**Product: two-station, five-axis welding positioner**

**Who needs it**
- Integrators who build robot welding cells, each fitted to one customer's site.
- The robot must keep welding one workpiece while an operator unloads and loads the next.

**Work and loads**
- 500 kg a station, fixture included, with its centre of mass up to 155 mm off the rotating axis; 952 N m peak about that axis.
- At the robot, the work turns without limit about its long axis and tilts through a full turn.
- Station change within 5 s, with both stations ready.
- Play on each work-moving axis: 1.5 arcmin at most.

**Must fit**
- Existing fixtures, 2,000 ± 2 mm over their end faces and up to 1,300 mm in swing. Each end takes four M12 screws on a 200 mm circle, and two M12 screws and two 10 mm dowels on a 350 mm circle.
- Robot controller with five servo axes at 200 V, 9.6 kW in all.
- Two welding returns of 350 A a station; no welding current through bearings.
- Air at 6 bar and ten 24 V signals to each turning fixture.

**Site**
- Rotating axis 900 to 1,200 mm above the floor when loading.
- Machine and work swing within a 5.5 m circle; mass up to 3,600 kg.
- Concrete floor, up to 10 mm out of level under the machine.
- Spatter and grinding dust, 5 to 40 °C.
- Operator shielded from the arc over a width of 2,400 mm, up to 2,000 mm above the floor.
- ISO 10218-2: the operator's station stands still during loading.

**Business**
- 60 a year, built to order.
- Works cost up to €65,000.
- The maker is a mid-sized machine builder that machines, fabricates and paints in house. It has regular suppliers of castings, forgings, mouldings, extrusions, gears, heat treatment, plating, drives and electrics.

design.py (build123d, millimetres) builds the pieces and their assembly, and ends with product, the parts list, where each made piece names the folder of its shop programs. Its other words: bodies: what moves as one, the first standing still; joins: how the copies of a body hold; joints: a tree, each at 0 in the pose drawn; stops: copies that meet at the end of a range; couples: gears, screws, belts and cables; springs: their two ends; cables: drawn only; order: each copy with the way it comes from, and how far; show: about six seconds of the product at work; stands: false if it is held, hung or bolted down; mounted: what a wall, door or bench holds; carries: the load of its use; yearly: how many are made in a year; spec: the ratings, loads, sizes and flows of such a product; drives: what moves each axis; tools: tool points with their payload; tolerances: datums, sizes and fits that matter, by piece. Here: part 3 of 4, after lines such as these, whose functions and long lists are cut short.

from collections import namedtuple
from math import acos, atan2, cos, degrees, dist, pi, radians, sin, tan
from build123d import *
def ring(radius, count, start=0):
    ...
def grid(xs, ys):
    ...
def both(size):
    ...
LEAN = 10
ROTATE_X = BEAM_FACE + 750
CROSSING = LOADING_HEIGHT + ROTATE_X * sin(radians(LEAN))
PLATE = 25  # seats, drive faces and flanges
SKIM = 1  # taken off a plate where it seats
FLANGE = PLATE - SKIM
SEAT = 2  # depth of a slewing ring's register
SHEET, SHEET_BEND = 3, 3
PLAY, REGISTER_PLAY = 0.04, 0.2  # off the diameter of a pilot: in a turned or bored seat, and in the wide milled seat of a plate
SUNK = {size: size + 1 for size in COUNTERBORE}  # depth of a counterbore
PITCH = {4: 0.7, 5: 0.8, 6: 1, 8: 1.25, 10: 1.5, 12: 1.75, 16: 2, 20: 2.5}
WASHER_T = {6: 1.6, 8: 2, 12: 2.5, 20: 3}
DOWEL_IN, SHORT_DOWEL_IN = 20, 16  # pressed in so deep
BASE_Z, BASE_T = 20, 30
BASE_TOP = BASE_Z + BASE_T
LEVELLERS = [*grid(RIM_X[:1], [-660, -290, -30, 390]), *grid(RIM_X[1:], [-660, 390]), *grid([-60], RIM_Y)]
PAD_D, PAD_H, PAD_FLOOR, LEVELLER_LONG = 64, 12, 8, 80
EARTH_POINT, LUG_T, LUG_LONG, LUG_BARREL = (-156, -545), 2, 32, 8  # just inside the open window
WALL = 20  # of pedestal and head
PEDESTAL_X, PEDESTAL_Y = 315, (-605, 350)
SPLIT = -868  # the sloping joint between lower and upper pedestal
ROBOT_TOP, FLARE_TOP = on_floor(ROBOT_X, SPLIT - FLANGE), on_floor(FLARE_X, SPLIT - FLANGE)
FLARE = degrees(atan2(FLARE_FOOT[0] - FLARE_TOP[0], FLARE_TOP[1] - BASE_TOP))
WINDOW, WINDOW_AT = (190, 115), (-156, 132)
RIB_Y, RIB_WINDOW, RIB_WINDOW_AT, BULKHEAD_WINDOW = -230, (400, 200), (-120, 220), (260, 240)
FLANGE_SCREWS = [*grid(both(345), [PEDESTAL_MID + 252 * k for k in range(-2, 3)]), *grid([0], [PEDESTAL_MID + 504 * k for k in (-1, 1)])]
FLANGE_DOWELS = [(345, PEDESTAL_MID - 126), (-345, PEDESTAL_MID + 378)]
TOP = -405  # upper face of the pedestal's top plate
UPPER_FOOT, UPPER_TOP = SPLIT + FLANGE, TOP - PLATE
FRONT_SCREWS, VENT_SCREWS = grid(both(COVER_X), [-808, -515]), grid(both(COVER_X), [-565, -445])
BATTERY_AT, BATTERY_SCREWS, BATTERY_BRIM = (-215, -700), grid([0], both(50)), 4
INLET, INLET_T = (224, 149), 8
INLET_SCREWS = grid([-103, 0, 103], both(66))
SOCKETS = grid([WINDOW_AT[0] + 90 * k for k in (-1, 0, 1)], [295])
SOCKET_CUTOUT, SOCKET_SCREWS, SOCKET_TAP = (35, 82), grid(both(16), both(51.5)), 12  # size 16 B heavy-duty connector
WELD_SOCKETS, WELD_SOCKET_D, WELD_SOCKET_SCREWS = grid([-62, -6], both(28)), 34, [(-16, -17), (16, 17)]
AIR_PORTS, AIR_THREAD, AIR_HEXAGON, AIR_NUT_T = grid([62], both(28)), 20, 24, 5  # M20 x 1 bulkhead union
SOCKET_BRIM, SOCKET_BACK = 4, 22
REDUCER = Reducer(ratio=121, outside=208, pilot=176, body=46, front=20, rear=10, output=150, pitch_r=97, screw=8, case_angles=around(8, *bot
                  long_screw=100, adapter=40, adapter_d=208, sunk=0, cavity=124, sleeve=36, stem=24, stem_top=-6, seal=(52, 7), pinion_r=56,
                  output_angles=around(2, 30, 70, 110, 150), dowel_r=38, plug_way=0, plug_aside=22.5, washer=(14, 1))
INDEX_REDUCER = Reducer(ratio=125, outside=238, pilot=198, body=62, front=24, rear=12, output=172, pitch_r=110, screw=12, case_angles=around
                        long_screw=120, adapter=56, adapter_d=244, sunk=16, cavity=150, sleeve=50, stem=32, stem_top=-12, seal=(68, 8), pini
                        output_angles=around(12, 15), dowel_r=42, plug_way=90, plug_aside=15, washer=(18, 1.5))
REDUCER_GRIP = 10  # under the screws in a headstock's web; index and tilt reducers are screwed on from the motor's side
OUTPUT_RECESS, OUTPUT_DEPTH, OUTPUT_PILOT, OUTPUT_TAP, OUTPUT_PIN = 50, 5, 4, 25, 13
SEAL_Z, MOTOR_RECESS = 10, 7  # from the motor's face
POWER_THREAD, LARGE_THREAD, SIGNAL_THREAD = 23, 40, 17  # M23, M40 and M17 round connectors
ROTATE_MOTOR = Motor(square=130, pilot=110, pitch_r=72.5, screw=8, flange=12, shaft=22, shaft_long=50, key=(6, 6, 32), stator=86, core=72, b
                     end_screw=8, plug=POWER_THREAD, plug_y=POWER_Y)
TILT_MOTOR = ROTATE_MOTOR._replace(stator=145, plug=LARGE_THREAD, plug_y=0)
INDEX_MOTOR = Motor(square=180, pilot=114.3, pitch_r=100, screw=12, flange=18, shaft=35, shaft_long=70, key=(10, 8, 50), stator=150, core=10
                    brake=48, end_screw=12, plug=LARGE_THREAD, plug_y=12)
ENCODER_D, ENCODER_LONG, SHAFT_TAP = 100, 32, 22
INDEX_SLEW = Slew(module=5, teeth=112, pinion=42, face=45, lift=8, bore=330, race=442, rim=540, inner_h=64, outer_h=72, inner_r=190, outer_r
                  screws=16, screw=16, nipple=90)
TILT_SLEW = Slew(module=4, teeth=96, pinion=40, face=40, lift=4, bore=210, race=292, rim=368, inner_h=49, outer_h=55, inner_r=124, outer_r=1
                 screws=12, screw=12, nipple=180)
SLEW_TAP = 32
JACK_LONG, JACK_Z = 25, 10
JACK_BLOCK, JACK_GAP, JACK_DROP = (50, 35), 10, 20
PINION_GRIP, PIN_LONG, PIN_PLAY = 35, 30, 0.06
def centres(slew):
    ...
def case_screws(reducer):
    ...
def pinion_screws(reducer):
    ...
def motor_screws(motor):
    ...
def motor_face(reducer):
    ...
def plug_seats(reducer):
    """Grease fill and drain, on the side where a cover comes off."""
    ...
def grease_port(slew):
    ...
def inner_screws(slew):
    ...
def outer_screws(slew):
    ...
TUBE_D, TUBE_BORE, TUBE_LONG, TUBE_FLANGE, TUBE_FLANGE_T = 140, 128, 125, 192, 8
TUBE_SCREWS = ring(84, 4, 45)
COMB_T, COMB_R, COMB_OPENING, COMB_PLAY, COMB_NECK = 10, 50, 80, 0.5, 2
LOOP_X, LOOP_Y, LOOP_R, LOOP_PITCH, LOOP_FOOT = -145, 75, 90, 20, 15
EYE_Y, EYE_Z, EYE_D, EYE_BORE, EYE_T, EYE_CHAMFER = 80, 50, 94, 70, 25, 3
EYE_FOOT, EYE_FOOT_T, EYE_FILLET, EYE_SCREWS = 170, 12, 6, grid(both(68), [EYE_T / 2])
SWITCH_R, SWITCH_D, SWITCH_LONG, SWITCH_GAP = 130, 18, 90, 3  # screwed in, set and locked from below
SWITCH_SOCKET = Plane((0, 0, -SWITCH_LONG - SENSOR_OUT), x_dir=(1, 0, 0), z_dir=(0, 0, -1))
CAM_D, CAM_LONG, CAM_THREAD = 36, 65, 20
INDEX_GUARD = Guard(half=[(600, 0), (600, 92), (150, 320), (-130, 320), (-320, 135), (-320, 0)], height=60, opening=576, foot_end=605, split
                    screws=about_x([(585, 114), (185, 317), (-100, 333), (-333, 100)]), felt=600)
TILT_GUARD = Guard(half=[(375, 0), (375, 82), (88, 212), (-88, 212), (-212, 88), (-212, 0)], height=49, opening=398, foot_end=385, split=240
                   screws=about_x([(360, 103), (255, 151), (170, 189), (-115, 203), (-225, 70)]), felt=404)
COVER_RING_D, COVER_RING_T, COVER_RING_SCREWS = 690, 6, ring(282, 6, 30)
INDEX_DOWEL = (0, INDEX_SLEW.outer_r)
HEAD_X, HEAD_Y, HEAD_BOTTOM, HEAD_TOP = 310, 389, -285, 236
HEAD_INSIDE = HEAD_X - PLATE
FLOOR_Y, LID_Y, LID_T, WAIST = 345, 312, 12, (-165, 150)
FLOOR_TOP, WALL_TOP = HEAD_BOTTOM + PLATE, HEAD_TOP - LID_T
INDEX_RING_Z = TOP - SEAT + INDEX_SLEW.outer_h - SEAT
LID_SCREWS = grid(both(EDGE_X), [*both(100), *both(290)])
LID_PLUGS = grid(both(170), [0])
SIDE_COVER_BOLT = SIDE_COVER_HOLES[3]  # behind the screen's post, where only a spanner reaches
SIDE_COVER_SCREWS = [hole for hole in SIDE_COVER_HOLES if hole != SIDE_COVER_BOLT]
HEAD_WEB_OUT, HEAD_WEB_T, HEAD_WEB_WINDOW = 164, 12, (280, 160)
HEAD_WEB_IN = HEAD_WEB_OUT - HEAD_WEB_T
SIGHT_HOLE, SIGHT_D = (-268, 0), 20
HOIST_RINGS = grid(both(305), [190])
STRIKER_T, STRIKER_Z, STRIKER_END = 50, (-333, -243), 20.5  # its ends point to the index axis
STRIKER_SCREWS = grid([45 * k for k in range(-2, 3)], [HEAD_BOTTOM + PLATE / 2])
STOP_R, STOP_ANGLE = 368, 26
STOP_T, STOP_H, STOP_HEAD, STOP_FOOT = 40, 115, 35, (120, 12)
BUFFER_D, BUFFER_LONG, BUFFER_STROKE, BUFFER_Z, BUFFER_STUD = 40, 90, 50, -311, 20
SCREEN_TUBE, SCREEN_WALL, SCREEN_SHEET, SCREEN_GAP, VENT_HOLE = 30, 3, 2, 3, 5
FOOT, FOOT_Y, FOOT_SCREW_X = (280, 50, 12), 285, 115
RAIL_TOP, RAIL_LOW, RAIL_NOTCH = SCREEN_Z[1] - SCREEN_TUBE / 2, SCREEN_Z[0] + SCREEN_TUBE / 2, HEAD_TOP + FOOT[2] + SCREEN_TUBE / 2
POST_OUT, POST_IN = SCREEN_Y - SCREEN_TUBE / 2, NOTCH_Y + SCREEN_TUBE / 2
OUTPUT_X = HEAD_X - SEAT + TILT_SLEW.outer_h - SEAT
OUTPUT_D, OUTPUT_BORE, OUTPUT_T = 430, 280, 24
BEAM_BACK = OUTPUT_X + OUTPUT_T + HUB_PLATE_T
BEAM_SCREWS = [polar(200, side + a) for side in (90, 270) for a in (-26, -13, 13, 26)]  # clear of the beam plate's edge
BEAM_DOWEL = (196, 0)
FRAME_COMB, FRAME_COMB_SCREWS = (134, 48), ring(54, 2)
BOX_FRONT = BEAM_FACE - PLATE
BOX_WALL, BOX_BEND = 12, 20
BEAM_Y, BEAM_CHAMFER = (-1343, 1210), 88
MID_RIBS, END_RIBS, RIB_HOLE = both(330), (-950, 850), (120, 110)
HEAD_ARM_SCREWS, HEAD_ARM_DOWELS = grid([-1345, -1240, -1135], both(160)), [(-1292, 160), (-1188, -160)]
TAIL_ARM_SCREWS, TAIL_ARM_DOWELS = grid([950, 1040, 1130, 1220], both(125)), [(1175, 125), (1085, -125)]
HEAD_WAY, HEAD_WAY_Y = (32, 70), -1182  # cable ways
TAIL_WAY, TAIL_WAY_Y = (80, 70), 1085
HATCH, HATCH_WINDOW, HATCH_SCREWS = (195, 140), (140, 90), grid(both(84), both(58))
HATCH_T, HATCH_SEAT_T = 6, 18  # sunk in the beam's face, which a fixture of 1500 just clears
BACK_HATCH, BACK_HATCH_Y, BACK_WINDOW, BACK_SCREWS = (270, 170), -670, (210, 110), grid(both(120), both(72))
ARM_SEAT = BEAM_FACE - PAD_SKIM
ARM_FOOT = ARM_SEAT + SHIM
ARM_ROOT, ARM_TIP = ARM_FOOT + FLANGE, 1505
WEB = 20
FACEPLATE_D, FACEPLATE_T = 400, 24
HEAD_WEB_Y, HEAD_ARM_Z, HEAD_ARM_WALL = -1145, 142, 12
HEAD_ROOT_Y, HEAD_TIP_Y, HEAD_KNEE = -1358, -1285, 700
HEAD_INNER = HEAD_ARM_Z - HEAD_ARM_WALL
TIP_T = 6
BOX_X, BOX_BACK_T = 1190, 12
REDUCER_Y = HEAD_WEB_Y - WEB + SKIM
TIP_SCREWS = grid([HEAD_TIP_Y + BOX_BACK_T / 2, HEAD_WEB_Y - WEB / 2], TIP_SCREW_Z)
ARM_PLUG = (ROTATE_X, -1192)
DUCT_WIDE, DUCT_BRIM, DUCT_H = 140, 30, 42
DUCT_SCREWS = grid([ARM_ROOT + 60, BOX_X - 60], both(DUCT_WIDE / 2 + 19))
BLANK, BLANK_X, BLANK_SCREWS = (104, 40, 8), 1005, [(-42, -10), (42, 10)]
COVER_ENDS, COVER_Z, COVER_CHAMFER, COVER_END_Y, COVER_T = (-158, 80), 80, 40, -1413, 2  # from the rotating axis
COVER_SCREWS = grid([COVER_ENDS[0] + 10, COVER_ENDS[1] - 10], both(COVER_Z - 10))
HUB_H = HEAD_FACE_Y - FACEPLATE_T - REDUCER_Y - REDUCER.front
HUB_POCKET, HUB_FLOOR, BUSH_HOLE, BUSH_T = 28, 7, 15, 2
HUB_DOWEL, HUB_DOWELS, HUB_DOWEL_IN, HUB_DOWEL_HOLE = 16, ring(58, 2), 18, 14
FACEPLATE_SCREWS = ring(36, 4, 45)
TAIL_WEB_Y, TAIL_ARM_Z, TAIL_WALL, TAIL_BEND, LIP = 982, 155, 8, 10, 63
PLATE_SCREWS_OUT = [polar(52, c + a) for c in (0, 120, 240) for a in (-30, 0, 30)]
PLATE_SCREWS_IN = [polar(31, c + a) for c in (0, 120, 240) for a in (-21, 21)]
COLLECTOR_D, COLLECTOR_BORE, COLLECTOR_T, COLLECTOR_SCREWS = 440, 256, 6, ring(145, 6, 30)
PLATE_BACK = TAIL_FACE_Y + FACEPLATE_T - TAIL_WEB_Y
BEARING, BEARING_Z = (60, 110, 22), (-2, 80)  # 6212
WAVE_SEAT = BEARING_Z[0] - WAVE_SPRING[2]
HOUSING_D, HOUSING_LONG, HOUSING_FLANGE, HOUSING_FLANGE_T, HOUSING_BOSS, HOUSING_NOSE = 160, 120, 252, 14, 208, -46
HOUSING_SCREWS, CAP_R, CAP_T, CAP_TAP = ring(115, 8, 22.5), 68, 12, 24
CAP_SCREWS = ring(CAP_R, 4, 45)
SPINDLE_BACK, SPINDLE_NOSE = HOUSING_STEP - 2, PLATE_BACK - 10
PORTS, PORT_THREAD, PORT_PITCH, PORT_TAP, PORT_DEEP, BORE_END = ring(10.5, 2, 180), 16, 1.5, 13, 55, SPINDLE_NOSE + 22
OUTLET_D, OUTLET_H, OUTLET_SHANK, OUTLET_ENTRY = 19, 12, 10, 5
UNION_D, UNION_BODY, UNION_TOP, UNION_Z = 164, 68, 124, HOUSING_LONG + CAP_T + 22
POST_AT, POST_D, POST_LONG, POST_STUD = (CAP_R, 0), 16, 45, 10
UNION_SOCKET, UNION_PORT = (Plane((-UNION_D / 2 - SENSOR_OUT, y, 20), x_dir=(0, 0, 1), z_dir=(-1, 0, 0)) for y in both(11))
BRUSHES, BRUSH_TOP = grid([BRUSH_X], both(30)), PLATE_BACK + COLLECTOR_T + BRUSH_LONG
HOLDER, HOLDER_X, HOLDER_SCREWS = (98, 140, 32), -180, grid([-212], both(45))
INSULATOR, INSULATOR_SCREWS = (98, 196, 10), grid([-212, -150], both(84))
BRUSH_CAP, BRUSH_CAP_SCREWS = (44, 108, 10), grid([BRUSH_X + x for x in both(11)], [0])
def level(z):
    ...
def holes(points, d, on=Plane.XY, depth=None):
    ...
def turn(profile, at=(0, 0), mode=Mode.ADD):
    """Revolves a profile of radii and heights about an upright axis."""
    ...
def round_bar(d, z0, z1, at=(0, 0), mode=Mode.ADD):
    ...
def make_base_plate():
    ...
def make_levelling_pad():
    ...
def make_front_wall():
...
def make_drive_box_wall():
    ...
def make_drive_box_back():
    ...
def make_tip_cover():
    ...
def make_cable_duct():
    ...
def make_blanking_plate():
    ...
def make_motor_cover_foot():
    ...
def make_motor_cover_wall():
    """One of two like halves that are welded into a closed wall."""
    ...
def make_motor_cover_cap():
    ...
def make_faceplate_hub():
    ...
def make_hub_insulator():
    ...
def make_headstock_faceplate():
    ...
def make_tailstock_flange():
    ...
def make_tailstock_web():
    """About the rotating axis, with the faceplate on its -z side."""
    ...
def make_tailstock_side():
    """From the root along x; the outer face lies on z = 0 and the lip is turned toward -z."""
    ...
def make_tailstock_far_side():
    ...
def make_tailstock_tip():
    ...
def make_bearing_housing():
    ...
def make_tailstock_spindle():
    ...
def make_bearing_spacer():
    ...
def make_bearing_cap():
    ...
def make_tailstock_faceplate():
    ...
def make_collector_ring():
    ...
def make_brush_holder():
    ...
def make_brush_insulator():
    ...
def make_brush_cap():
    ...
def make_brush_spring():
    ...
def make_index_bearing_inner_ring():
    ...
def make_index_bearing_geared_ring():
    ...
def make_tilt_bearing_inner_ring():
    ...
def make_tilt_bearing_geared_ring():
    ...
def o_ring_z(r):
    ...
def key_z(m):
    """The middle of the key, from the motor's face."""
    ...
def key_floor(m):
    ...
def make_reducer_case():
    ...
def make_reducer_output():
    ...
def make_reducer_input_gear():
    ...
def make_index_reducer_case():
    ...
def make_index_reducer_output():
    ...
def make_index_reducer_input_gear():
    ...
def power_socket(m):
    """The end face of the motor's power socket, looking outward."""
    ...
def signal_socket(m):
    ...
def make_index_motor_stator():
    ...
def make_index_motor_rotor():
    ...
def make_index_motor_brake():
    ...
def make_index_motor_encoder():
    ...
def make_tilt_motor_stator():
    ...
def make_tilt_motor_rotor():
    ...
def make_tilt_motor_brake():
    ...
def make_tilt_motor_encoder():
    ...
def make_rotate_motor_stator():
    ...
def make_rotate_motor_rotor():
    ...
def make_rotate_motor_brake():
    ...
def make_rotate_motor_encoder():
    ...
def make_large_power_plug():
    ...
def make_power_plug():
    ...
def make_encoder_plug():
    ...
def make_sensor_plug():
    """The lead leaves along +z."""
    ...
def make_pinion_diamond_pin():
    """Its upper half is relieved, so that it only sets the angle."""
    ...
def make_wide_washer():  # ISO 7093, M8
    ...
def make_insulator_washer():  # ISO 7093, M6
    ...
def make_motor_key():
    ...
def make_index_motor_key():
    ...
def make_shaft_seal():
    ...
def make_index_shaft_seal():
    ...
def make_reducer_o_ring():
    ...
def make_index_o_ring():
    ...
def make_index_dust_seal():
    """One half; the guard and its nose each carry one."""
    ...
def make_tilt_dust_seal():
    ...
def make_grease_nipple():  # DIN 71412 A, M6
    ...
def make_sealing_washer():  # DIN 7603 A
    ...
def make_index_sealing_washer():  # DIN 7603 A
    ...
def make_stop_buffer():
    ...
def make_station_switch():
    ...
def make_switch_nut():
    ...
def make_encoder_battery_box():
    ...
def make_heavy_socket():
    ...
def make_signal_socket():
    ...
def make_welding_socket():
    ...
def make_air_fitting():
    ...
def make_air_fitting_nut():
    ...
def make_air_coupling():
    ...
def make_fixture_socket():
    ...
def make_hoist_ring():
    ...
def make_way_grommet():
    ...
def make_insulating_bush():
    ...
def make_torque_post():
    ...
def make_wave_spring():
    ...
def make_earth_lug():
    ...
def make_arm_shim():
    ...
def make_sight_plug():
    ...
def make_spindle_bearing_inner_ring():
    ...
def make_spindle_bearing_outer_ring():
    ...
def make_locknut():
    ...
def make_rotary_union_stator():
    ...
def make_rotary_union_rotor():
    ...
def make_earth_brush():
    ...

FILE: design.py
# ================================================================ standard parts

def screw(size, long, head, key, deep):
    """A shank toward -z under a head of the given profile, with a hexagon socket."""
    with BuildPart() as part:
        turn([(0, -long), (size / 2 - 0.6, -long), (size / 2, 0.6 - long), (size / 2, 0), *head, (0, head[-1][1])])
        with BuildSketch(level(head[-1][1])):
            RegularPolygon(key / 2, 6, major_radius=False)
        extrude(amount=-deep, mode=Mode.SUBTRACT)
    return part.part


def cap_screw(size, long):  # ISO 4762
    d, key = {4: (7, 3), 5: (8.5, 4), 6: (10, 5), 8: (13, 6), 10: (16, 8), 12: (18, 10), 16: (24, 14), 20: (30, 17)}[size]
    return screw(size, long, [(d / 2, 0), (d / 2, 0.9 * size), (d / 2 - 0.09 * size, size)], key, 0.55 * size)


def button_screw(size, long):  # ISO 7380
    d, h, key = {5: (9.5, 2.75, 3), 6: (10.5, 3.3, 4), 8: (14, 4.4, 5), 10: (17.5, 5.5, 6)}[size]
    return screw(size, long, [(d / 2, 0), (d / 2, 0.15 * h), (0.45 * d, 0.4 * h), (0.34 * d, 0.76 * h), (0.22 * d, h)], key, 0.6 * h)


def hexagon_bolt(size, long):  # ISO 4017
    across, h = {8: (13, 5.3), 12: (18, 7.5), 20: (30, 12.5)}[size]
    with BuildPart() as part:
        with BuildSketch():
            RegularPolygon(across / 2, 6, major_radius=False)
        extrude(amount=h)
        turn([(0, -long), (size / 2 - 0.6, -long), (size / 2, 0.6 - long), (size / 2, 0), (0, 0)])
    return part.part


def nut(size):  # ISO 4032
    across, h = {5: (8, 4.7)}[size]
    with BuildPart() as part:
        with BuildSketch():
            RegularPolygon(across / 2, 6, major_radius=False)
            Circle(size / 2, mode=Mode.SUBTRACT)
        extrude(amount=h)
    return part.part


def countersunk_screw(size, long):  # ISO 10642
    with BuildPart() as part:
        turn([(0, -long), (size / 2 - 0.6, -long), (size / 2, 0.6 - long), (size / 2, -0.62 * size), (1.12 * size, 0), (0, 0)])
        with BuildSketch():
            RegularPolygon(size / 3, 6, major_radius=False)
        extrude(amount=-0.4 * size, mode=Mode.SUBTRACT)
    return part.part


def set_screw(size, long):  # ISO 4026
    with BuildPart() as part:
        turn([(0, -long), (size / 2 - 0.6, -long), (size / 2, 0.6 - long), (size / 2, 0), (0, 0)])
        with BuildSketch():
            RegularPolygon(size / 4, 6, major_radius=False)
        extrude(amount=-size / 2, mode=Mode.SUBTRACT)
    return part.part


def dowel(d, long):  # ISO 2338
    with BuildPart() as part:
        turn([(0, 0), (0.4 * d, 0), (d / 2, 0.1 * d), (d / 2, long - 0.1 * d), (0.4 * d, long), (0, long)])
    return part.part


def washer(size, outside, thick, play=0.4):
    with BuildPart() as part:
        round_bar(outside, 0, thick)
        holes([(0, 0)], size + play)
    return part.part


def plain_washer(size):  # ISO 7089
    return washer(size, {12: 24, 20: 37}[size], WASHER_T[size], play=1)


STANDARD = {
    "Levelling screw": f"ISO4017 M20x{LEVELLER_LONG}", "Flange screw": "ISO4762 M20x50", "Flange washer": "ISO7089 M20", "Dowel": "ISO2338 12x40",
    "Short dowel": "ISO2338 12x30", "Hub dowel": f"ISO2338 {HUB_DOWEL}x30", "Cover screw": "ISO7380 M8x16", "Cover bolt": "ISO4017 M8x16",
    "Guard screw": "ISO7380 M6x12", "Hatch screw": "ISO7380 M6x12", "Duct screw": "ISO7380 M6x12", "Motor cover screw": "ISO7380 M6x12",
    "Tip screw": "ISO7380 M6x16", "Inlet screw": "ISO7380 M6x16", "Battery screw": "ISO7380 M6x16", "Socket screw": "ISO4762 M4x10",
    "Lid screw": "ISO7380 M8x22", "Lid plug": "ISO7380 M10x12", "Screen screw": "ISO4762 M10x25", "Blanking screw": "ISO7380 M5x16",
    "Index bearing screw": "ISO4762 M16x70", "Head screw": "ISO4762 M16x100", "Index reducer screw": f"ISO4762 M12x{INDEX_REDUCER.long_screw}",
    "Index motor screw": "ISO4762 M12x35", "Index shaft screw": "ISO4762 M12x55", "Index pinion screw": "ISO4762 M12x55",
    "Pinion screw": "ISO4762 M12x55", "Reducer screw": "ISO4762 M8x70", "Tilt reducer screw": f"ISO4762 M8x{REDUCER.long_screw}",
    "Jack screw": f"ISO4026 M10x{JACK_LONG}", "Motor screw": "ISO4762 M8x25", "Shaft screw": "ISO4762 M8x45", "Grease plug": "ISO4026 M8x10",
    "Tilt bearing screw": "ISO4762 M12x55", "Output screw": "ISO4762 M12x30", "Beam screw": "ISO4762 M16x40", "Headstock screw": "ISO4762 M16x45",
    "Tailstock screw": "ISO4762 M16x45", "Tube screw": "ISO4762 M8x25", "Comb screw": "ISO4762 M8x25", "Cover ring screw": "ISO10642 M8x20",
    "Striker screw": "ISO4762 M12x55", "Cam screw": "ISO4762 M10x40", "Arm plug": "ISO4017 M12x12", "Hub screw": "ISO4762 M12x30",
    "Hub washer": "ISO7089 M12", "Faceplate screw": "ISO4762 M12x30", "Housing screw": "ISO4762 M10x30", "Cap screw": "ISO4762 M8x30",
    "Spindle screw": "ISO4762 M10x25", "Inner spindle screw": "ISO4762 M8x25", "Collector screw": "ISO10642 M6x20", "Holder screw": "ISO4762 M8x22",
    "Insulator screw": "ISO4762 M6x30", "Brush cap screw": "ISO4762 M6x40", "Front hatch screw": "ISO10642 M6x20", "Blanking nut": "ISO4032 M5",
    "Earth bolt": "ISO4017 M8x20",
}


def standard(name):
    norm, sizes = STANDARD[name].split()
    shape = {"ISO4762": cap_screw, "ISO7380": button_screw, "ISO4017": hexagon_bolt, "ISO10642": countersunk_screw, "ISO4026": set_screw,
             "ISO2338": dowel, "ISO7089": plain_washer, "ISO4032": nut}[norm]
    return shape(*map(int, sizes.lstrip("M").split("x")))


# ================================================================ places

FRONT, REAR, SIDE, OVER = Rot(90, 0, 0), Rot(-90, 0, 0), Location(Plane.YZ), Rot(180, 0, 0)  # z toward -y, +y, +x and -z
FLOOR = Location()
LEANING = Pos(0, 0, CROSSING) * Rot(0, LEAN, 0)
HALVES = [LEANING * Rot(0, 0, 180), LEANING]  # station A at the robot, station B at the operator
FRAMES = [HALVES[0] * Rot(90, 0, 0), HALVES[1]]  # A stands upright, B lies level
FACES, BEAMS = [half * SIDE for half in HALVES], [frame * SIDE for frame in FRAMES]
BOXES = [beam * Pos(0, 0, BEAM_BACK) for beam in BEAMS]
BACK_HATCHES = [box * Pos(BACK_HATCH_Y, 0) * OVER for box in BOXES]
INLET_AT, *HEAVY_SOCKETS = [Pos(x, PEDESTAL_Y[1], z) * REAR for x, z in (WINDOW_AT, *SOCKETS)]
WELD_INLETS, AIR_INLETS = ([INLET_AT * Pos(x, y, INLET_T) for x, y in ports] for ports in (WELD_SOCKETS, AIR_PORTS))
EARTH_AT = Pos(*EARTH_POINT, BASE_TOP) * Rot(0, 0, 90)
PEDESTAL_FRONT, PEDESTAL_REAR = LEANING * Pos(0, PEDESTAL_Y[0], 0) * FRONT, LEANING * Pos(0, PEDESTAL_Y[1], 0) * Rot(0, 0, 180) * FRONT
BATTERY = LEANING * Pos(BATTERY_AT[0], RIB_Y - WALL / 2, BATTERY_AT[1]) * FRONT
INDEX_GUARD_AT = LEANING * Pos(0, 0, TOP) * Rot(0, 0, -90)
UNDER_INDEX_RING = LEANING * Pos(0, 0, INDEX_RING_Z) * OVER
INDEX_DRIVE = LEANING * Pos(0, -centres(INDEX_SLEW), UPPER_TOP + SKIM) * Rot(0, 0, 180)
TILT_DRIVES = [face * Pos(centres(TILT_SLEW), 0, HEAD_INSIDE + SKIM) for face in FACES]
ROTATE_DRIVES = [frame * Pos(ROTATE_X, REDUCER_Y, 0) * REAR for frame in FRAMES]
DRIVES = [*TILT_DRIVES, *ROTATE_DRIVES]
INDEX_MOTOR_AT = INDEX_DRIVE * Pos(0, 0, motor_face(INDEX_REDUCER))
MOTORS = [drive * Pos(0, 0, motor_face(REDUCER)) for drive in DRIVES]

# each motor's place and size, and how its power and encoder plugs are turned
WIRED = [(INDEX_MOTOR_AT, INDEX_MOTOR, 180, 180), *[(at, TILT_MOTOR, -90, 180) for at in MOTORS[:2]], *[(at, ROTATE_MOTOR, 0, 0) for at in MOTORS[2:]]]
POWER_PLUGS = [at * Location(power_socket(m)) * Rot(0, 0, turned) for at, m, turned, _ in WIRED]
SIGNAL_PLUGS = [at * Location(signal_socket(m)) * Rot(0, 0, turned) for at, m, _, turned in WIRED]
INDEX_JACK = INDEX_DRIVE * Pos(0, INDEX_REDUCER.outside / 2, -SKIM) * Rot(0, 0, 180) * FRONT
JACKS = [*[drive * Pos((REDUCER.pilot - REGISTER_PLAY) / 2 + JACK_LONG, 0, JACK_Z - SKIM) * SIDE for drive in TILT_DRIVES],
         INDEX_JACK * Pos(0, -JACK_DROP, JACK_LONG)]
STOPS = [LEANING * Rot(0, 0, side * STOP_ANGLE) * Pos(side * STOP_R, BUFFER_LONG - BUFFER_STROKE / 2, 0) for side in both(1)]
SIDE_COVERS = [half * Pos(0, -HEAD_Y, 0) * FRONT for half in HALVES]
STRIKER_AT = FACES[0] * Pos(0, 0, HEAD_X)
SWITCHES = [LEANING * Pos(x, 0, HEAD_BOTTOM - CAM_LONG - SWITCH_GAP) for x in both(SWITCH_R)]
SCREEN = LEANING * SIDE * Pos(0, 0, SCREEN_SHEET / 2)
HEAD_WEBS = [frame * Pos(0, HEAD_WEB_Y - WEB, 0) * FRONT for frame in FRAMES]  # looking into the open arm
COVERS = [frame * Pos(ROTATE_X, HEAD_TIP_Y, 0) * FRONT for frame in FRAMES]
HUBS = [drive * Pos(0, 0, REDUCER.front) for drive in ROTATE_DRIVES]
TAILS = [frame * Pos(ROTATE_X, TAIL_WEB_Y, 0) * REAR for frame in FRAMES]
CAPS, UNIONS = ([tail * Pos(0, 0, z) for tail in TAILS] for z in (HOUSING_LONG, UNION_Z))
COUPLINGS, FIXTURE_SOCKETS = ([tail * Pos(*port, SPINDLE_NOSE) * OVER for tail in TAILS] for port in PORTS)
SENSOR_PLUGS = [*[union * Location(UNION_SOCKET) for union in UNIONS], *[switch * Location(SWITCH_SOCKET) for switch in SWITCHES]]


def spots(places, points=((0, 0),), z=0, turned=FLOOR):
    """Each point of a pattern, at height z of each place."""
    return [place * Pos(x, y, z) * turned for place in (places if isinstance(places, list) else [places]) for x, y in points]


# where screws bear on plastics, through wide washers
TUBE_SEATS = [*spots(FACES, TUBE_SCREWS, HEAD_INSIDE - TUBE_FLANGE_T, OVER), *spots(LEANING, TUBE_SCREWS, TOP + TUBE_FLANGE_T),
              *spots(LEANING, TUBE_SCREWS, SPLIT - COMB_T, OVER), *spots(LEANING, TUBE_SCREWS, FLOOR_TOP + COMB_T)]
FRAME_COMBS = [*spots(BOXES, z=BOX_WALL), *spots(BEAMS, [(TAIL_WAY_Y, 0)], ARM_ROOT)]
COMB_SEATS = spots(FRAME_COMBS, FRAME_COMB_SCREWS, COMB_T)
EYES = [half * Location(Plane((LOOP_X, HEAD_WEB_IN, EYE_Z), x_dir=(0, 0, -1), z_dir=(-1, 0, 0))) for half in HALVES]
EYE_SEATS = spots([eye * FRONT for eye in EYES], EYE_SCREWS, -EYE_FOOT_T, OVER)
INSULATOR_SEATS, BRUSH_CAP_SEATS = spots(TAILS, INSULATOR_SCREWS, -INSULATOR[2], OVER), spots(TAILS, BRUSH_CAP_SCREWS, BRUSH_CAP[2])


def reducer_screws(drives, r):
    """Where they go in from the motor's side."""
    return spots(drives, case_screws(r), motor_face(r) + r.sunk, OVER)


def grease_plugs(drive, r):
    return [drive * Location(seat.offset(-0.5)) for seat in plug_seats(r)]


def each(piece, places):
    return [place * piece for place in places]


if __name__ == "__main__":
    part = {name: standard(name) for name in STANDARD}
    assembly = Compound(children=[
        Pos(0, 0, BASE_Z) * make_base_plate(),  # Base plate-1
        *each(make_levelling_pad(), spots(FLOOR, LEVELLERS)),  # Levelling pad
        *each(part["Levelling screw"], spots(FLOOR, LEVELLERS, PAD_FLOOR + LEVELLER_LONG)),  # Levelling screw
        Pos(0, PEDESTAL_Y[0] + WALL, 0) * FRONT * make_front_wall(),  # Front wall-1
        Pos(0, PEDESTAL_Y[1], 0) * FRONT * make_rear_wall(),  # Rear wall-1
        Pos(0, RIB_Y + WALL / 2, 0) * FRONT * make_pedestal_rib(),  # Pedestal rib-1
        Pos(ROBOT_TOP[0], 0, ROBOT_TOP[1]) * Rot(0, LEAN - 90, 0) * Pos(0, 0, -WALL) * make_robot_side_wall(),  # Robot side wall-1
        Pos(FLARE_TOP[0], 0, FLARE_TOP[1]) * Rot(0, 90 - FLARE, 0) * Pos(0, 0, -WALL) * make_flared_wall(),  # Flared wall-1
        LEANING * Pos(0, 0, SPLIT - FLANGE) * make_lower_flange(),  # Lower flange-1
        EARTH_AT * make_earth_lug(),  # Earth lug-1
        EARTH_AT * Pos(0, 0, LUG_T) * part["Earth bolt"],  # Earth bolt-1
        INLET_AT * make_connector_plate(),  # Connector plate-1
        *each(make_heavy_socket(), HEAVY_SOCKETS[:2]),  # Heavy socket
        HEAVY_SOCKETS[2] * make_signal_socket(),  # Signal socket-1
        *each(make_welding_socket(), WELD_INLETS),  # Welding socket
        *each(make_air_fitting(), AIR_INLETS),  # Air fitting
        *each(make_air_fitting_nut(), spots(AIR_INLETS, z=-INLET_T - AIR_NUT_T)),  # Air fitting nut
        *each(part["Socket screw"], spots(WELD_INLETS, WELD_SOCKET_SCREWS, SOCKET_BRIM) + spots(HEAVY_SOCKETS, SOCKET_SCREWS, SOCKET_BRIM)),  # Socket screw

        LEANING * Pos(0, 0, SPLIT) * make_upper_flange(),  # Upper flange-1
        *each(part["Flange washer"], spots(LEANING, FLANGE_SCREWS, UPPER_FOOT)),  # Flange washer
        *each(part["Flange screw"], spots(LEANING, FLANGE_SCREWS, UPPER_FOOT + WASHER_T[20])),  # Flange screw
        LEANING * SIDE * Pos(0, 0, PEDESTAL_X - WALL) * make_upper_side_wall(),  # Upper side wall-1
        LEANING * SIDE * Pos(0, 0, -PEDESTAL_X) * make_upper_window_wall(),  # Upper window wall-1
        LEANING * Pos(0, PEDESTAL_Y[1], 0) * FRONT * make_upper_rear_wall(),  # Upper rear wall-1
        LEANING * Pos(0, RIB_Y + WALL / 2, 0) * FRONT * make_upper_bulkhead(),  # Upper bulkhead-1
        LEANING * Pos(0, 0, UPPER_TOP) * make_top_plate(),  # Top plate-1
        PEDESTAL_FRONT * make_front_cover(),  # Front cover-1
        PEDESTAL_REAR * make_vent_cover(),  # Vent cover-1
        BATTERY * make_encoder_battery_box(),  # Encoder battery box-1
        INDEX_JACK * Pos(0, 0, JACK_GAP) * make_jack_block(),  # Jack block-1
        *each(part["Jack screw"], JACKS),  # Jack screw
        *each(make_stop_block(), spots(STOPS, [(-STOP_T / 2, 0)], TOP, SIDE)),  # Stop block
        *each(make_stop_buffer(), spots(STOPS, z=BUFFER_Z, turned=FRONT)),  # Stop buffer
        *each(make_station_switch(), SWITCHES),  # Station switch
        *each(make_switch_nut(), spots(LEANING, ring(SWITCH_R, 2, 180), UPPER_TOP, OVER)),  # Switch nut
        *each(make_sensor_plug(), SENSOR_PLUGS),  # Sensor plug

        LEANING * Pos(0, 0, TOP - SEAT) * make_index_bearing_inner_ring(),  # Index bearing inner ring-1
        LEANING * Pos(0, 0, TOP - SEAT) * make_index_bearing_geared_ring(),  # Index bearing geared ring-1
        *each(part["Index bearing screw"], spots(LEANING, inner_screws(INDEX_SLEW), TOP - SEAT + INDEX_SLEW.inner_h - SUNK[INDEX_SLEW.screw])),  # Index bearing screw
        INDEX_DRIVE * make_index_reducer_case(),  # Index reducer case-1
        INDEX_DRIVE * make_index_reducer_output(),  # Index reducer output-1
        INDEX_DRIVE * make_index_reducer_input_gear(),  # Index reducer input gear-1
        INDEX_DRIVE * Pos(0, 0, o_ring_z(INDEX_REDUCER)) * make_index_o_ring(),  # Index O-ring-1
        INDEX_DRIVE * make_index_motor_adapter(),  # Index motor adapter-1
        INDEX_MOTOR_AT * Pos(0, 0, SEAL_Z) * make_index_shaft_seal(),  # Index shaft seal-1
        *each(part["Index reducer screw"], reducer_screws(INDEX_DRIVE, INDEX_REDUCER)),  # Index reducer screw
        INDEX_MOTOR_AT * make_index_motor_stator(),  # Index motor stator-1
        INDEX_MOTOR_AT * make_index_motor_rotor(),  # Index motor rotor-1
        INDEX_MOTOR_AT * make_index_motor_brake(),  # Index motor brake-1
        INDEX_MOTOR_AT * make_index_motor_encoder(),  # Index motor encoder-1
        INDEX_MOTOR_AT * Pos(key_floor(INDEX_MOTOR), 0, key_z(INDEX_MOTOR)) * make_index_motor_key(),  # Index motor key-1
        INDEX_DRIVE * Pos(0, 0, INDEX_REDUCER.stem_top) * make_index_sealing_washer(),  # Index sealing washer-1
        INDEX_DRIVE * Pos(0, 0, INDEX_REDUCER.stem_top + INDEX_REDUCER.washer[1]) * part["Index shaft screw"],  # Index shaft screw-1
        *each(part["Index motor screw"], spots(INDEX_MOTOR_AT, motor_screws(INDEX_MOTOR), -INDEX_MOTOR.flange, OVER)),  # Index motor screw
        INDEX_DRIVE * Pos(0, 0, INDEX_REDUCER.front) * make_index_pinion(),  # Index pinion-1
        INDEX_GUARD_AT * make_index_guard_foot(),  # Index guard foot-1
        INDEX_GUARD_AT * Pos(0, 0, SHEET) * make_index_guard_wall(),  # Index guard wall-1
        INDEX_GUARD_AT * Pos(0, 0, INDEX_GUARD.height - SHEET) * make_index_guard_lid(),  # Index guard lid-1
        INDEX_GUARD_AT * make_index_nose_foot(),  # Index nose foot-1
        INDEX_GUARD_AT * Pos(0, 0, SHEET) * make_index_nose_wall(),  # Index nose wall-1
        INDEX_GUARD_AT * Pos(0, 0, INDEX_GUARD.height - SHEET) * make_index_nose_lid(),  # Index nose lid-1
        LEANING * Pos(0, 0, INDEX_RING_Z) * make_index_ring(),  # Index ring-1
        *each(make_index_dust_seal(), [INDEX_GUARD_AT * Pos(0, 0, INDEX_GUARD.height) * Rot(0, 0, a) for a in (0, 180)]),  # Index dust seal
        UNDER_INDEX_RING * make_index_cover_ring(),  # Index cover ring-1
        *each(part["Cover ring screw"], spots(UNDER_INDEX_RING, COVER_RING_SCREWS, COVER_RING_T)),  # Cover ring screw
        *each(part["Head screw"], spots(LEANING, outer_screws(INDEX_SLEW), FLOOR_TOP)),  # Head screw
        *each(make_cable_guide_tube(), [*spots(FACES, z=HEAD_INSIDE - TUBE_FLANGE_T), LEANING * Pos(0, 0, TOP)]),  # Cable guide tube
        *each(make_cable_comb(), [LEANING * Pos(0, 0, SPLIT - COMB_T), LEANING * Pos(0, 0, FLOOR_TOP)]),  # Cable comb
        *each(make_frame_cable_comb(), FRAME_COMBS),  # Frame cable comb
        *each(make_cable_eye(), EYES),  # Cable eye
        *each(make_wide_washer(), [*TUBE_SEATS, *COMB_SEATS, *spots(TAILS, HOLDER_SCREWS), *EYE_SEATS]),  # Wide washer
        *each(part["Tube screw"], spots(TUBE_SEATS, z=WASHER_T[8])),  # Tube screw
        *each(part["Comb screw"], spots(COMB_SEATS + EYE_SEATS, z=WASHER_T[8])),  # Comb screw

        LEANING * Pos(0, 0, HEAD_BOTTOM) * make_head_floor(),  # Head floor-1
        *each(make_drive_face(), spots(FACES, z=HEAD_INSIDE)),  # Drive face
        *each(make_head_web(), [half * Pos(0, HEAD_WEB_OUT, 0) * FRONT for half in HALVES]),  # Head web
        *each(make_head_ledge(), [half * Pos(0, HEAD_Y, z) for z in (WAIST[0], WAIST[1] - WALL) for half in HALVES]),  # Head ledge
        *each(make_head_tie(), [half * Pos(0, LID_Y, 0) * FRONT for half in HALVES]),  # Head tie
        LEANING * Pos(0, 0, WALL_TOP) * make_head_lid(),  # Head lid-1
        *each(part["Lid screw"], spots(LEANING, LID_SCREWS, HEAD_TOP)),  # Lid screw
        *each(part["Lid plug"], spots(LEANING, LID_PLUGS, HEAD_TOP)),  # Lid plug
        *each(make_head_side_cover(), SIDE_COVERS),  # Head side cover
        *each(part["Cover bolt"], spots(SIDE_COVERS, [SIDE_COVER_BOLT], SHEET)),  # Cover bolt
        *each(make_sight_plug(), spots(SIDE_COVERS, [SIGHT_HOLE], SHEET)),  # Sight plug
        *each(make_hoist_ring(), spots(FACES, HOIST_RINGS, HEAD_X)),  # Hoist ring
        STRIKER_AT * make_striker(),  # Striker-1
        *each(part["Striker screw"], spots(STRIKER_AT, STRIKER_SCREWS, STRIKER_T - SUNK[12])),  # Striker screw
        LEANING * Pos(-SWITCH_R, 0, HEAD_BOTTOM - CAM_LONG) * make_station_cam(),  # Station cam-1
        LEANING * Pos(-SWITCH_R, 0, FLOOR_TOP) * part["Cam screw"],  # Cam screw-1

        SCREEN * Pos(POST_OUT, RAIL_TOP) * Rot(0, 0, 180) * make_screen_top_rail(),  # Screen top rail-1
        *each(make_screen_end_post(), [SCREEN * Pos(POST_OUT, RAIL_LOW) * Rot(0, 0, 90), SCREEN * Pos(-POST_OUT, RAIL_TOP) * Rot(0, 0, -90)]),  # Screen end post
        *each(make_screen_bottom_rail(), [SCREEN * Pos(POST_IN, RAIL_LOW), SCREEN * Pos(-POST_OUT, RAIL_LOW)]),  # Screen bottom rail
        *each(make_screen_inner_post(), [SCREEN * Pos(POST_IN, RAIL_LOW) * Rot(0, 0, 90) * OVER, SCREEN * Pos(-POST_IN, RAIL_LOW) * Rot(0, 0, 90)]),  # Screen inner post
        SCREEN * Pos(-POST_IN, RAIL_NOTCH) * make_screen_notch_rail(),  # Screen notch rail-1
        SCREEN * Pos(0, RAIL_NOTCH + SCREEN_TUBE / 2) * Rot(0, 0, 90) * make_screen_centre_post(),  # Screen centre post-1
        *each(make_screen_sheet(), [SCREEN * Pos(0, 0, -SCREEN_TUBE / 2 - SCREEN_SHEET), SCREEN * Pos(0, 0, -SCREEN_TUBE / 2) * Rot(0, 180, 0)]),  # Screen sheet
        *each(make_screen_foot(), spots(LEANING, grid([0], both(FOOT_Y)), HEAD_TOP)),  # Screen foot
        *each(part["Screen screw"], spots(LEANING, grid(both(FOOT_SCREW_X), both(FOOT_Y)), HEAD_TOP + FOOT[2])),  # Screen screw

        *each(make_tilt_bearing_inner_ring(), spots(FACES, z=HEAD_X - SEAT)),  # Tilt bearing inner ring
        *each(make_tilt_bearing_geared_ring(), spots(BEAMS, z=HEAD_X - SEAT)),  # Tilt bearing geared ring
        *each(part["Tilt bearing screw"], spots(FACES, inner_screws(TILT_SLEW), HEAD_X - SEAT + TILT_SLEW.inner_h - SUNK[TILT_SLEW.screw])),  # Tilt bearing screw
        *each(make_reducer_case(), DRIVES),  # Reducer case
        *each(make_reducer_output(), DRIVES),  # Reducer output
        *each(make_reducer_input_gear(), DRIVES),  # Reducer input gear
        *each(make_reducer_o_ring(), spots(DRIVES, z=o_ring_z(REDUCER))),  # Reducer O-ring
        *each(make_tilt_motor_adapter(), TILT_DRIVES),  # Tilt motor adapter
        *each(make_motor_adapter(), ROTATE_DRIVES),  # Motor adapter
        *each(make_shaft_seal(), spots(MOTORS, z=SEAL_Z)),  # Shaft seal
        *each(part["Grease plug"], [*[p for drive in DRIVES for p in grease_plugs(drive, REDUCER)], *grease_plugs(INDEX_DRIVE, INDEX_REDUCER)]),  # Grease plug
        *each(part["Tilt reducer screw"], reducer_screws(TILT_DRIVES, REDUCER)),  # Tilt reducer screw
        *each(part["Reducer screw"], spots(ROTATE_DRIVES, case_screws(REDUCER), REDUCER_GRIP)),  # Reducer screw
        *each(make_motor_key(), spots(MOTORS, [(key_floor(ROTATE_MOTOR), 0)], key_z(ROTATE_MOTOR))),  # Motor key
        *each(make_sealing_washer(), spots(DRIVES, z=REDUCER.stem_top)),  # Sealing washer
        *each(part["Shaft screw"], spots(DRIVES, z=REDUCER.stem_top + REDUCER.washer[1])),  # Shaft screw
        *each(part["Motor screw"], spots(MOTORS, motor_screws(ROTATE_MOTOR), -ROTATE_MOTOR.flange, OVER)),  # Motor screw
        *each(make_tilt_motor_stator(), MOTORS[:2]),  # Tilt motor stator
        *each(make_tilt_motor_rotor(), MOTORS[:2]),  # Tilt motor rotor
        *each(make_tilt_motor_brake(), MOTORS[:2]),  # Tilt motor brake
        *each(make_tilt_motor_encoder(), MOTORS[:2]),  # Tilt motor encoder
        *each(make_rotate_motor_stator(), MOTORS[2:]),  # Rotate motor stator
        *each(make_rotate_motor_rotor(), MOTORS[2:]),  # Rotate motor rotor
        *each(make_rotate_motor_brake(), MOTORS[2:]),  # Rotate motor brake
        *each(make_rotate_motor_encoder(), MOTORS[2:]),  # Rotate motor encoder
        *each(make_large_power_plug(), POWER_PLUGS[:3]),  # Large power plug
        *each(make_power_plug(), POWER_PLUGS[3:]),  # Power plug
        *each(make_encoder_plug(), SIGNAL_PLUGS),  # Encoder plug
        *each(make_tilt_pinion(), spots(TILT_DRIVES, z=REDUCER.front)),  # Tilt pinion
        *each(part["Pinion screw"], spots(TILT_DRIVES, pinion_screws(REDUCER), REDUCER.front + PINION_GRIP)),  # Pinion screw
        *each(part["Index pinion screw"], spots(INDEX_DRIVE, pinion_screws(INDEX_REDUCER), INDEX_REDUCER.front + PINION_GRIP)),  # Index pinion screw
        *each(make_pinion_diamond_pin(), spots(TILT_DRIVES, [(REDUCER.dowel_r, 0)], REDUCER.front - OUTPUT_PIN) + spots(INDEX_DRIVE, [(INDEX_REDUCER.dowel_r, 0)], INDEX_REDUCER.front - OUTPUT_PIN)),  # Pinion diamond pin
        *each(make_tilt_guard_foot(), spots(FACES, z=HEAD_X)),  # Tilt guard foot
        *each(make_tilt_guard_wall(), spots(FACES, z=HEAD_X + SHEET)),  # Tilt guard wall
        *each(make_tilt_guard_lid(), spots(FACES, z=HEAD_X + TILT_GUARD.height - SHEET)),  # Tilt guard lid
        *each(make_tilt_nose_foot(), spots(FACES, z=HEAD_X)),  # Tilt nose foot
        *each(make_tilt_nose_wall(), spots(FACES, z=HEAD_X + SHEET)),  # Tilt nose wall
        *each(make_tilt_nose_lid(), spots(FACES, z=HEAD_X + TILT_GUARD.height - SHEET)),  # Tilt nose lid
        *each(make_tilt_dust_seal(), spots(FACES, z=HEAD_X + TILT_GUARD.height)),  # Tilt dust seal
        *each(make_grease_nipple(), spots(FACES, [grease_port(TILT_SLEW)], HEAD_INSIDE, OVER) + spots(LEANING, [grease_port(INDEX_SLEW)], UPPER_TOP, OVER)),  # Grease nipple
        *each(make_output_ring(), spots(BEAMS, z=OUTPUT_X)),  # Output ring
        *each(part["Output screw"], spots(BEAMS, outer_screws(TILT_SLEW), OUTPUT_X + OUTPUT_T - SUNK[12])),  # Output screw

        *each(make_hub_plate(), spots(BOXES, z=-PLATE)),  # Hub plate
        *each(part["Beam screw"], spots(BOXES, BEAM_SCREWS)),  # Beam screw
        *each(make_beam_plate(), spots(BEAMS, z=BOX_FRONT)),  # Beam plate
        *each(make_headstock_pad(), spots(BEAMS, z=BOX_FRONT)),  # Headstock pad
        *each(make_tailstock_pad(), spots(BEAMS, z=BOX_FRONT)),  # Tailstock pad
        *each(make_beam_side(), BOXES),  # Beam side
        *each(make_beam_far_side(), BOXES),  # Beam far side
        *each(make_beam_back(), BOXES),  # Beam back
        *each(make_beam_end(), [box * p for box in BOXES for p in (Pos(BEAM_Y[0], 0) * Rot(0, 0, 180), Pos(BEAM_Y[1], 0))]),  # Beam end
        *each(make_middle_diaphragm(), spots(BOXES, [(y - BOX_WALL / 2, 0) for y in MID_RIBS], turned=SIDE)),  # Middle diaphragm
        *each(make_end_diaphragm(), spots(BOXES, [(y - BOX_WALL / 2, 0) for y in END_RIBS], turned=SIDE)),  # End diaphragm
        *each(make_hatch_seat(), spots(BEAMS, z=BOX_FRONT)),  # Hatch seat
        *each(make_front_hatch(), spots(BEAMS, z=BOX_FRONT + HATCH_SEAT_T)),  # Front hatch
        *each(part["Front hatch screw"], spots(BEAMS, HATCH_SCREWS, BOX_FRONT + HATCH_SEAT_T + HATCH_T)),  # Front hatch screw
        *each(make_back_hatch(), BACK_HATCHES),  # Back hatch
        *each(part["Headstock screw"], spots(BEAMS, HEAD_ARM_SCREWS, BOX_FRONT, OVER)),  # Headstock screw
        *each(part["Tailstock screw"], spots(BEAMS, TAIL_ARM_SCREWS, BOX_FRONT, OVER)),  # Tailstock screw
        *each(part["Dowel"], spots(BEAMS, HEAD_ARM_DOWELS + TAIL_ARM_DOWELS, ARM_SEAT - DOWEL_IN) + spots(LEANING, FLANGE_DOWELS, SPLIT - DOWEL_IN)),  # Dowel
        *each(part["Short dowel"], spots(BEAMS, [BEAM_DOWEL], OUTPUT_X + OUTPUT_T - SHORT_DOWEL_IN) + spots(LEANING, [INDEX_DOWEL], HEAD_BOTTOM + SEAT - SHORT_DOWEL_IN)),  # Short dowel

        *each(make_arm_shim(), spots(BEAMS, HEAD_ARM_SCREWS + TAIL_ARM_SCREWS, ARM_SEAT)),  # Arm shim
        *each(make_headstock_flange(), spots(BEAMS, z=ARM_FOOT)),  # Headstock flange
        *each(make_way_grommet(), spots(BEAMS, [(HEAD_WAY_Y, 0)], ARM_FOOT)),  # Way grommet
        *each(make_headstock_web(), spots(ROTATE_DRIVES, z=-SKIM)),  # Headstock web
        *each(make_headstock_side(), spots(FRAMES, z=HEAD_INNER)),  # Headstock side
        *each(make_headstock_plug_side(), spots(FRAMES, z=-HEAD_ARM_Z)),  # Headstock plug side
        *each(part["Arm plug"], spots(FRAMES, [ARM_PLUG], -HEAD_ARM_Z, OVER)),  # Arm plug
        *each(make_drive_box_wall(), spots(BEAMS, z=BOX_X)),  # Drive box wall
        *each(make_drive_box_back(), spots(COVERS, z=-BOX_BACK_T)),  # Drive box back
        *each(make_tip_cover(), spots(BEAMS, z=ARM_TIP - TIP_T)),  # Tip cover
        *each(part["Tip screw"], spots(BEAMS, TIP_SCREWS, ARM_TIP)),  # Tip screw
        *each(make_cable_duct(), HEAD_WEBS),  # Cable duct
        *each(make_blanking_plate(), spots(HEAD_WEBS, [(BLANK_X, 0)], DUCT_H)),  # Blanking plate
        *each(part["Blanking screw"], spots(spots(HEAD_WEBS, [(BLANK_X, 0)], DUCT_H), BLANK_SCREWS, BLANK[2])),  # Blanking screw
        *each(part["Blanking nut"], spots(spots(HEAD_WEBS, [(BLANK_X, 0)], DUCT_H), BLANK_SCREWS, -SHEET, OVER)),  # Blanking nut
        *each(make_motor_cover_foot(), COVERS),  # Motor cover foot

        *each(make_motor_cover_wall(), [cover * p for cover in COVERS for p in (Pos(0, 0, COVER_T), Pos(0, 0, HEAD_TIP_Y - COVER_END_Y - COVER_T) * OVER)]),  # Motor cover wall
        *each(make_motor_cover_cap(), spots(COVERS, z=HEAD_TIP_Y - COVER_END_Y - COVER_T)),  # Motor cover cap
        *each(make_hub_insulator(), HUBS),  # Hub insulator
        *each(make_faceplate_hub(), HUBS),  # Faceplate hub
        *each(make_insulating_bush(), spots(HUBS, pinion_screws(REDUCER), HUB_FLOOR)),  # Insulating bush
        *each(part["Hub washer"], spots(HUBS, pinion_screws(REDUCER), HUB_FLOOR + BUSH_T)),  # Hub washer
        *each(part["Hub screw"], spots(HUBS, pinion_screws(REDUCER), HUB_FLOOR + BUSH_T + WASHER_T[12])),  # Hub screw
        *each(part["Hub dowel"], spots(HUBS, HUB_DOWELS, HUB_H - HUB_DOWEL_IN)),  # Hub dowel
        *each(make_headstock_faceplate(), spots(HUBS, z=HUB_H)),  # Headstock faceplate
        *each(part["Faceplate screw"], spots(HUBS, FACEPLATE_SCREWS, HUB_H + FACEPLATE_T - SUNK[12])),  # Faceplate screw

        *each(make_tailstock_flange(), spots(BEAMS, z=ARM_FOOT)),  # Tailstock flange
        *each(make_tailstock_web(), TAILS),  # Tailstock web
        *each(make_tailstock_side(), spots(FRAMES, [(ARM_ROOT, TAIL_WEB_Y)], TAIL_ARM_Z)),  # Tailstock side
        *each(make_tailstock_far_side(), spots(FRAMES, [(ARM_ROOT, TAIL_WEB_Y)], -TAIL_ARM_Z)),  # Tailstock far side
        *each(make_tailstock_tip(), spots(BEAMS, [(TAIL_WEB_Y, 0)], ARM_TIP - TAIL_WALL)),  # Tailstock tip
        *each(make_bearing_housing(), TAILS),  # Bearing housing
        *each(part["Housing screw"], spots(TAILS, HOUSING_SCREWS, SKIM - HOUSING_FLANGE_T, OVER)),  # Housing screw
        *each(make_spindle_bearing_inner_ring(), [tail * Pos(0, 0, z) for tail in TAILS for z in BEARING_Z]),  # Spindle bearing inner ring
        *each(make_spindle_bearing_outer_ring(), [tail * Pos(0, 0, z) for tail in TAILS for z in BEARING_Z]),  # Spindle bearing outer ring
        *each(make_tailstock_spindle(), TAILS),  # Tailstock spindle
        *each(make_wave_spring(), spots(TAILS, z=WAVE_SEAT)),  # Wave spring
        *each(make_air_coupling(), COUPLINGS),  # Air coupling
        *each(make_fixture_socket(), FIXTURE_SOCKETS),  # Fixture socket
        *each(make_bearing_spacer(), spots(TAILS, z=BEARING_Z[0] + BEARING[2])),  # Bearing spacer
        *each(make_locknut(), spots(TAILS, z=BEARING_Z[1] + BEARING[2])),  # Locknut
        *each(make_bearing_cap(), CAPS),  # Bearing cap
        *each(make_torque_post(), spots(CAPS, [POST_AT], CAP_T)),  # Torque post
        *each(make_rotary_union_stator(), UNIONS),  # Rotary union stator
        *each(make_rotary_union_rotor(), UNIONS),  # Rotary union rotor
        *each(part["Cap screw"], spots(CAPS, CAP_SCREWS, CAP_T)),  # Cap screw
        *each(make_tailstock_faceplate(), spots(TAILS, z=PLATE_BACK, turned=OVER)),  # Tailstock faceplate
        *each(part["Spindle screw"], spots(TAILS, PLATE_SCREWS_OUT, PLATE_BACK - FACEPLATE_T + SUNK[10], OVER)),  # Spindle screw
        *each(part["Inner spindle screw"], spots(TAILS, PLATE_SCREWS_IN, PLATE_BACK - FACEPLATE_T + SUNK[8], OVER)),  # Inner spindle screw
        *each(make_collector_ring(), spots(TAILS, z=PLATE_BACK)),  # Collector ring
        *each(part["Collector screw"], spots(TAILS, COLLECTOR_SCREWS, PLATE_BACK + COLLECTOR_T)),  # Collector screw
        *each(make_brush_insulator(), spots(TAILS, z=-INSULATOR[2])),  # Brush insulator
        *each(make_brush_holder(), spots(TAILS, z=-INSULATOR[2] - HOLDER[2])),  # Brush holder
        *each(part["Holder screw"], spots(TAILS, HOLDER_SCREWS, WASHER_T[8])),  # Holder screw
        *each(make_insulator_washer(), INSULATOR_SEATS + BRUSH_CAP_SEATS),  # Insulator washer
        *each(make_brush_cap(), TAILS),  # Brush cap
        *each(part["Brush cap screw"], spots(BRUSH_CAP_SEATS, z=WASHER_T[6])),  # Brush cap screw
        *each(part["Insulator screw"], spots(INSULATOR_SEATS, z=WASHER_T[6])),  # Insulator screw
        *each(make_earth_brush(), spots(TAILS, BRUSHES, PLATE_BACK + COLLECTOR_T)),  # Earth brush
        *each(make_brush_spring(), spots(TAILS, BRUSHES, BRUSH_TOP)),  # Brush spring

        *each(part["Cover screw"], spots(SIDE_COVERS, SIDE_COVER_SCREWS, SHEET) + spots(PEDESTAL_FRONT, FRONT_SCREWS, SHEET) + spots(PEDESTAL_REAR, VENT_SCREWS, SHEET)),  # Cover screw
        *each(part["Guard screw"], spots(FACES, TILT_GUARD.screws, HEAD_X + SHEET) + spots(INDEX_GUARD_AT, INDEX_GUARD.screws, SHEET)),  # Guard screw
        *each(part["Hatch screw"], spots(BACK_HATCHES, BACK_SCREWS, SHEET)),  # Hatch screw
        *each(part["Duct screw"], spots(HEAD_WEBS, DUCT_SCREWS, SHEET)),  # Duct screw
        *each(part["Motor cover screw"], spots(COVERS, COVER_SCREWS, COVER_T)),  # Motor cover screw
        *each(part["Inlet screw"], spots(INLET_AT, INLET_SCREWS, INLET_T)),  # Inlet screw
        *each(part["Battery screw"], spots(BATTERY, BATTERY_SCREWS, BATTERY_BRIM)),  # Battery screw
    ])


# ================================================================ product

S235, S355, DC01, C45 = "mild steel S235", "structural steel S355", "steel DC01", "steel C45"
BLUE, DARK, BRIGHT = "#1438c0 paint", "#3c3d40 paint", "nickel"
MADE = {
    (S235, BLUE): ["Base plate", "Levelling pad", "Front wall", "Rear wall", "Pedestal rib", "Robot side wall", "Flared wall", "Lower flange",
                   "Connector plate", "Upper flange", "Upper side wall", "Upper window wall", "Upper rear wall", "Upper bulkhead", "Head ledge",
                   "Head tie", "Head lid", "Beam side", "Beam far side", "Beam back", "Beam end", "Middle diaphragm", "End diaphragm",
                   "Headstock side", "Headstock plug side", "Drive box wall", "Drive box back", "Tip cover", "Tailstock side", "Tailstock far side",
                   "Tailstock tip", "Stop block", "Hatch seat", "Front hatch", "Head web", "Jack block"],
    (S355, BLUE): ["Top plate", "Head floor", "Drive face", "Output ring", "Hub plate", "Beam plate", "Headstock flange", "Headstock web",
                   "Tailstock flange", "Tailstock web", "Headstock pad", "Tailstock pad"],
    (DC01, BLUE): ["Front cover", "Vent cover", "Index guard foot", "Index guard wall", "Index guard lid", "Tilt guard foot", "Tilt guard wall",
                   "Tilt guard lid", "Head side cover", "Back hatch", "Cable duct", "Index nose foot", "Index nose wall", "Index nose lid",
                   "Tilt nose foot", "Tilt nose wall", "Tilt nose lid"],
    (S355, DARK): ["Screen top rail", "Screen end post", "Screen bottom rail", "Screen inner post", "Screen notch rail", "Screen centre post"],
    (S235, DARK): ["Screen foot", "Striker"],
    (DC01, DARK): ["Screen sheet", "Motor cover foot", "Motor cover wall", "Motor cover cap"],
    (S355, BRIGHT): ["Index ring", "Headstock faceplate", "Tailstock faceplate"],
    (C45, "blackened steel"): ["Faceplate hub", "Motor adapter", "Index motor adapter", "Station cam", "Tailstock spindle", "Bearing spacer",
                               "Bearing cap", "Tilt motor adapter"],
    ("cast iron", DARK): ["Bearing housing"],
    ("alloy steel 42CrMo4", "steel"): ["Index pinion", "Tilt pinion"],
    ("aluminium 6061-T6", "aluminium"): ["Brush holder", "Blanking plate"],
    ("acetal (POM)", "black plastic"): ["Cable guide tube", "Cable comb", "Frame cable comb", "Cable eye"],
    ("phenolic laminate", "brown plastic"): ["Brush insulator", "Brush cap", "Hub insulator"],
    ("copper", "silver"): ["Collector ring"],
    ("stainless steel 304", "stainless steel"): ["Index cover ring", "Brush spring"],
}


def thread(male, d, start, end, pitch=None):
    return {"male": male, "d": d, "pitch": pitch or PITCH[d], "from": list(start), "to": list(end)}


def taps(points, d, z, deep):
    return [thread(False, d, (x, y, z), (x, y, z - deep)) for x, y in points]


def plug_pitch(d):
    return 1.5 if d == LARGE_THREAD else 1


def socket_thread(on, d):
    return [thread(True, d, on.origin, on.origin - on.z_dir * 10, plug_pitch(d))]


def plug_thread(d):
    return [thread(False, d, (0, 0, -10), (0, 0, 0), plug_pitch(d))]


def bought(name, grams, finish="steel", material="steel", threads=()):
    return {"bought": name, "grams": grams, "finish": finish, "material": material, **({"threads": list(threads)} if threads else {})}


def servomotor(axis, m, name, grams):
    name = f"AC servomotor {name}, 200 V, 1500 rpm rated and 3000 at most, with absolute encoder and thermal protector"
    return {f"{axis} motor stator": bought(name, grams[0], "black paint", threads=socket_thread(power_socket(m), m.plug)),
            f"{axis} motor rotor": bought(name, grams[1], threads=taps([(0, 0)], m.end_screw, m.shaft_long, SHAFT_TAP)),
            f"{axis} motor brake": bought(name, grams[2], "black paint"),
            f"{axis} motor encoder": bought(name, grams[3], "black paint", "aluminium", socket_thread(signal_socket(m), SIGNAL_THREAD))}


def cycloidal(first, r, name, grams):
    name = f"cycloidal reducer {name}, {r.ratio}:1, backlash under 1 arcmin, with main bearings"
    return {f"{first} case": bought(name, grams[0], "blackened steel"),
            f"{first} output": bought(name, grams[1], threads=taps(pinion_screws(r), 12, r.front, OUTPUT_TAP)),
            f"{first} input gear": bought(name, grams[2])}


def slewing(axis, s, grams):
    name = f"cross roller slewing bearing {s.race}, preloaded and sealed, with hardened and ground outer gear m{s.module} z{s.teeth}, grade 5"
    return {f"{axis} bearing inner ring": bought(name, grams[0]), f"{axis} bearing geared ring": bought(name, grams[1],
            threads=taps(outer_screws(s), s.screw, s.outer_h, SLEW_TAP))}


PLANNED = {"Top plate": {"threads": [thread(False, SWITCH_D, (x, y, PLATE), (x, y, 0), 1) for x, y in ring(SWITCH_R, 2)]}}
DRY = ["Levelling screw", "Socket screw", "Inlet screw", "Battery screw"]  # all other screws turn or shake, and are locked
STRONG = ["Hub screw", "Faceplate screw", "Striker screw", "Pinion screw", "Index pinion screw", "Reducer screw", "Tilt reducer screw",
          "Index reducer screw"]
UNION = "shaft-mounted rotary union for air, 10 bar, with slip ring 12 x 2 A, on its own bearings, with thread lock"
BEARING_NAME = "hybrid ball bearing 6212-2RS, with ceramic balls that insulate"
FELT = "self-adhesive felt sealing strip 10x3"
OUTLET_THREAD = [thread(True, PORT_THREAD, (0, 0, 0), (0, 0, -OUTLET_SHANK), PORT_PITCH)]
BOUGHT = {
    **servomotor("Index", INDEX_MOTOR, "3.0 kW 19.1 N m with 24 V brake 44 N m", (10500, 4500, 4000, 500)),
    **servomotor("Tilt", TILT_MOTOR, "2.0 kW 12.7 N m with 24 V brake 20 N m", (6000, 2700, 1900, 400)),
    **servomotor("Rotate", ROTATE_MOTOR, "1.3 kW 8.3 N m with 24 V brake 20 N m", (4300, 1900, 1900, 400)),
    **cycloidal("Index reducer", INDEX_REDUCER, "size 160N", (9000, 12500, 600)),
    **cycloidal("Reducer", REDUCER, "size 100N", (5500, 8100, 300)),
    **slewing("Index", INDEX_SLEW, (32000, 42000)),
    **slewing("Tilt", TILT_SLEW, (11500, 17500)),
    "Large power plug": bought("keyed angled plug M40, 8 poles, 70 A", 480, "nickel", "zinc", plug_thread(LARGE_THREAD)),
    "Power plug": bought("keyed angled plug M23, 8 poles, 30 A", 150, "nickel", "zinc", plug_thread(POWER_THREAD)),
    "Encoder plug": bought("keyed angled plug M17, 9 poles, shielded", 70, "nickel", "zinc", plug_thread(SIGNAL_THREAD)),
    "Pinion diamond pin": bought("diamond locating pin 10x30, hardened and ground", 15),
    "Wide washer": bought("wide washer ISO 7093 M8", 6, "zinc steel"),
    "Insulator washer": bought("wide washer ISO 7093 M6", 3, "zinc steel"),
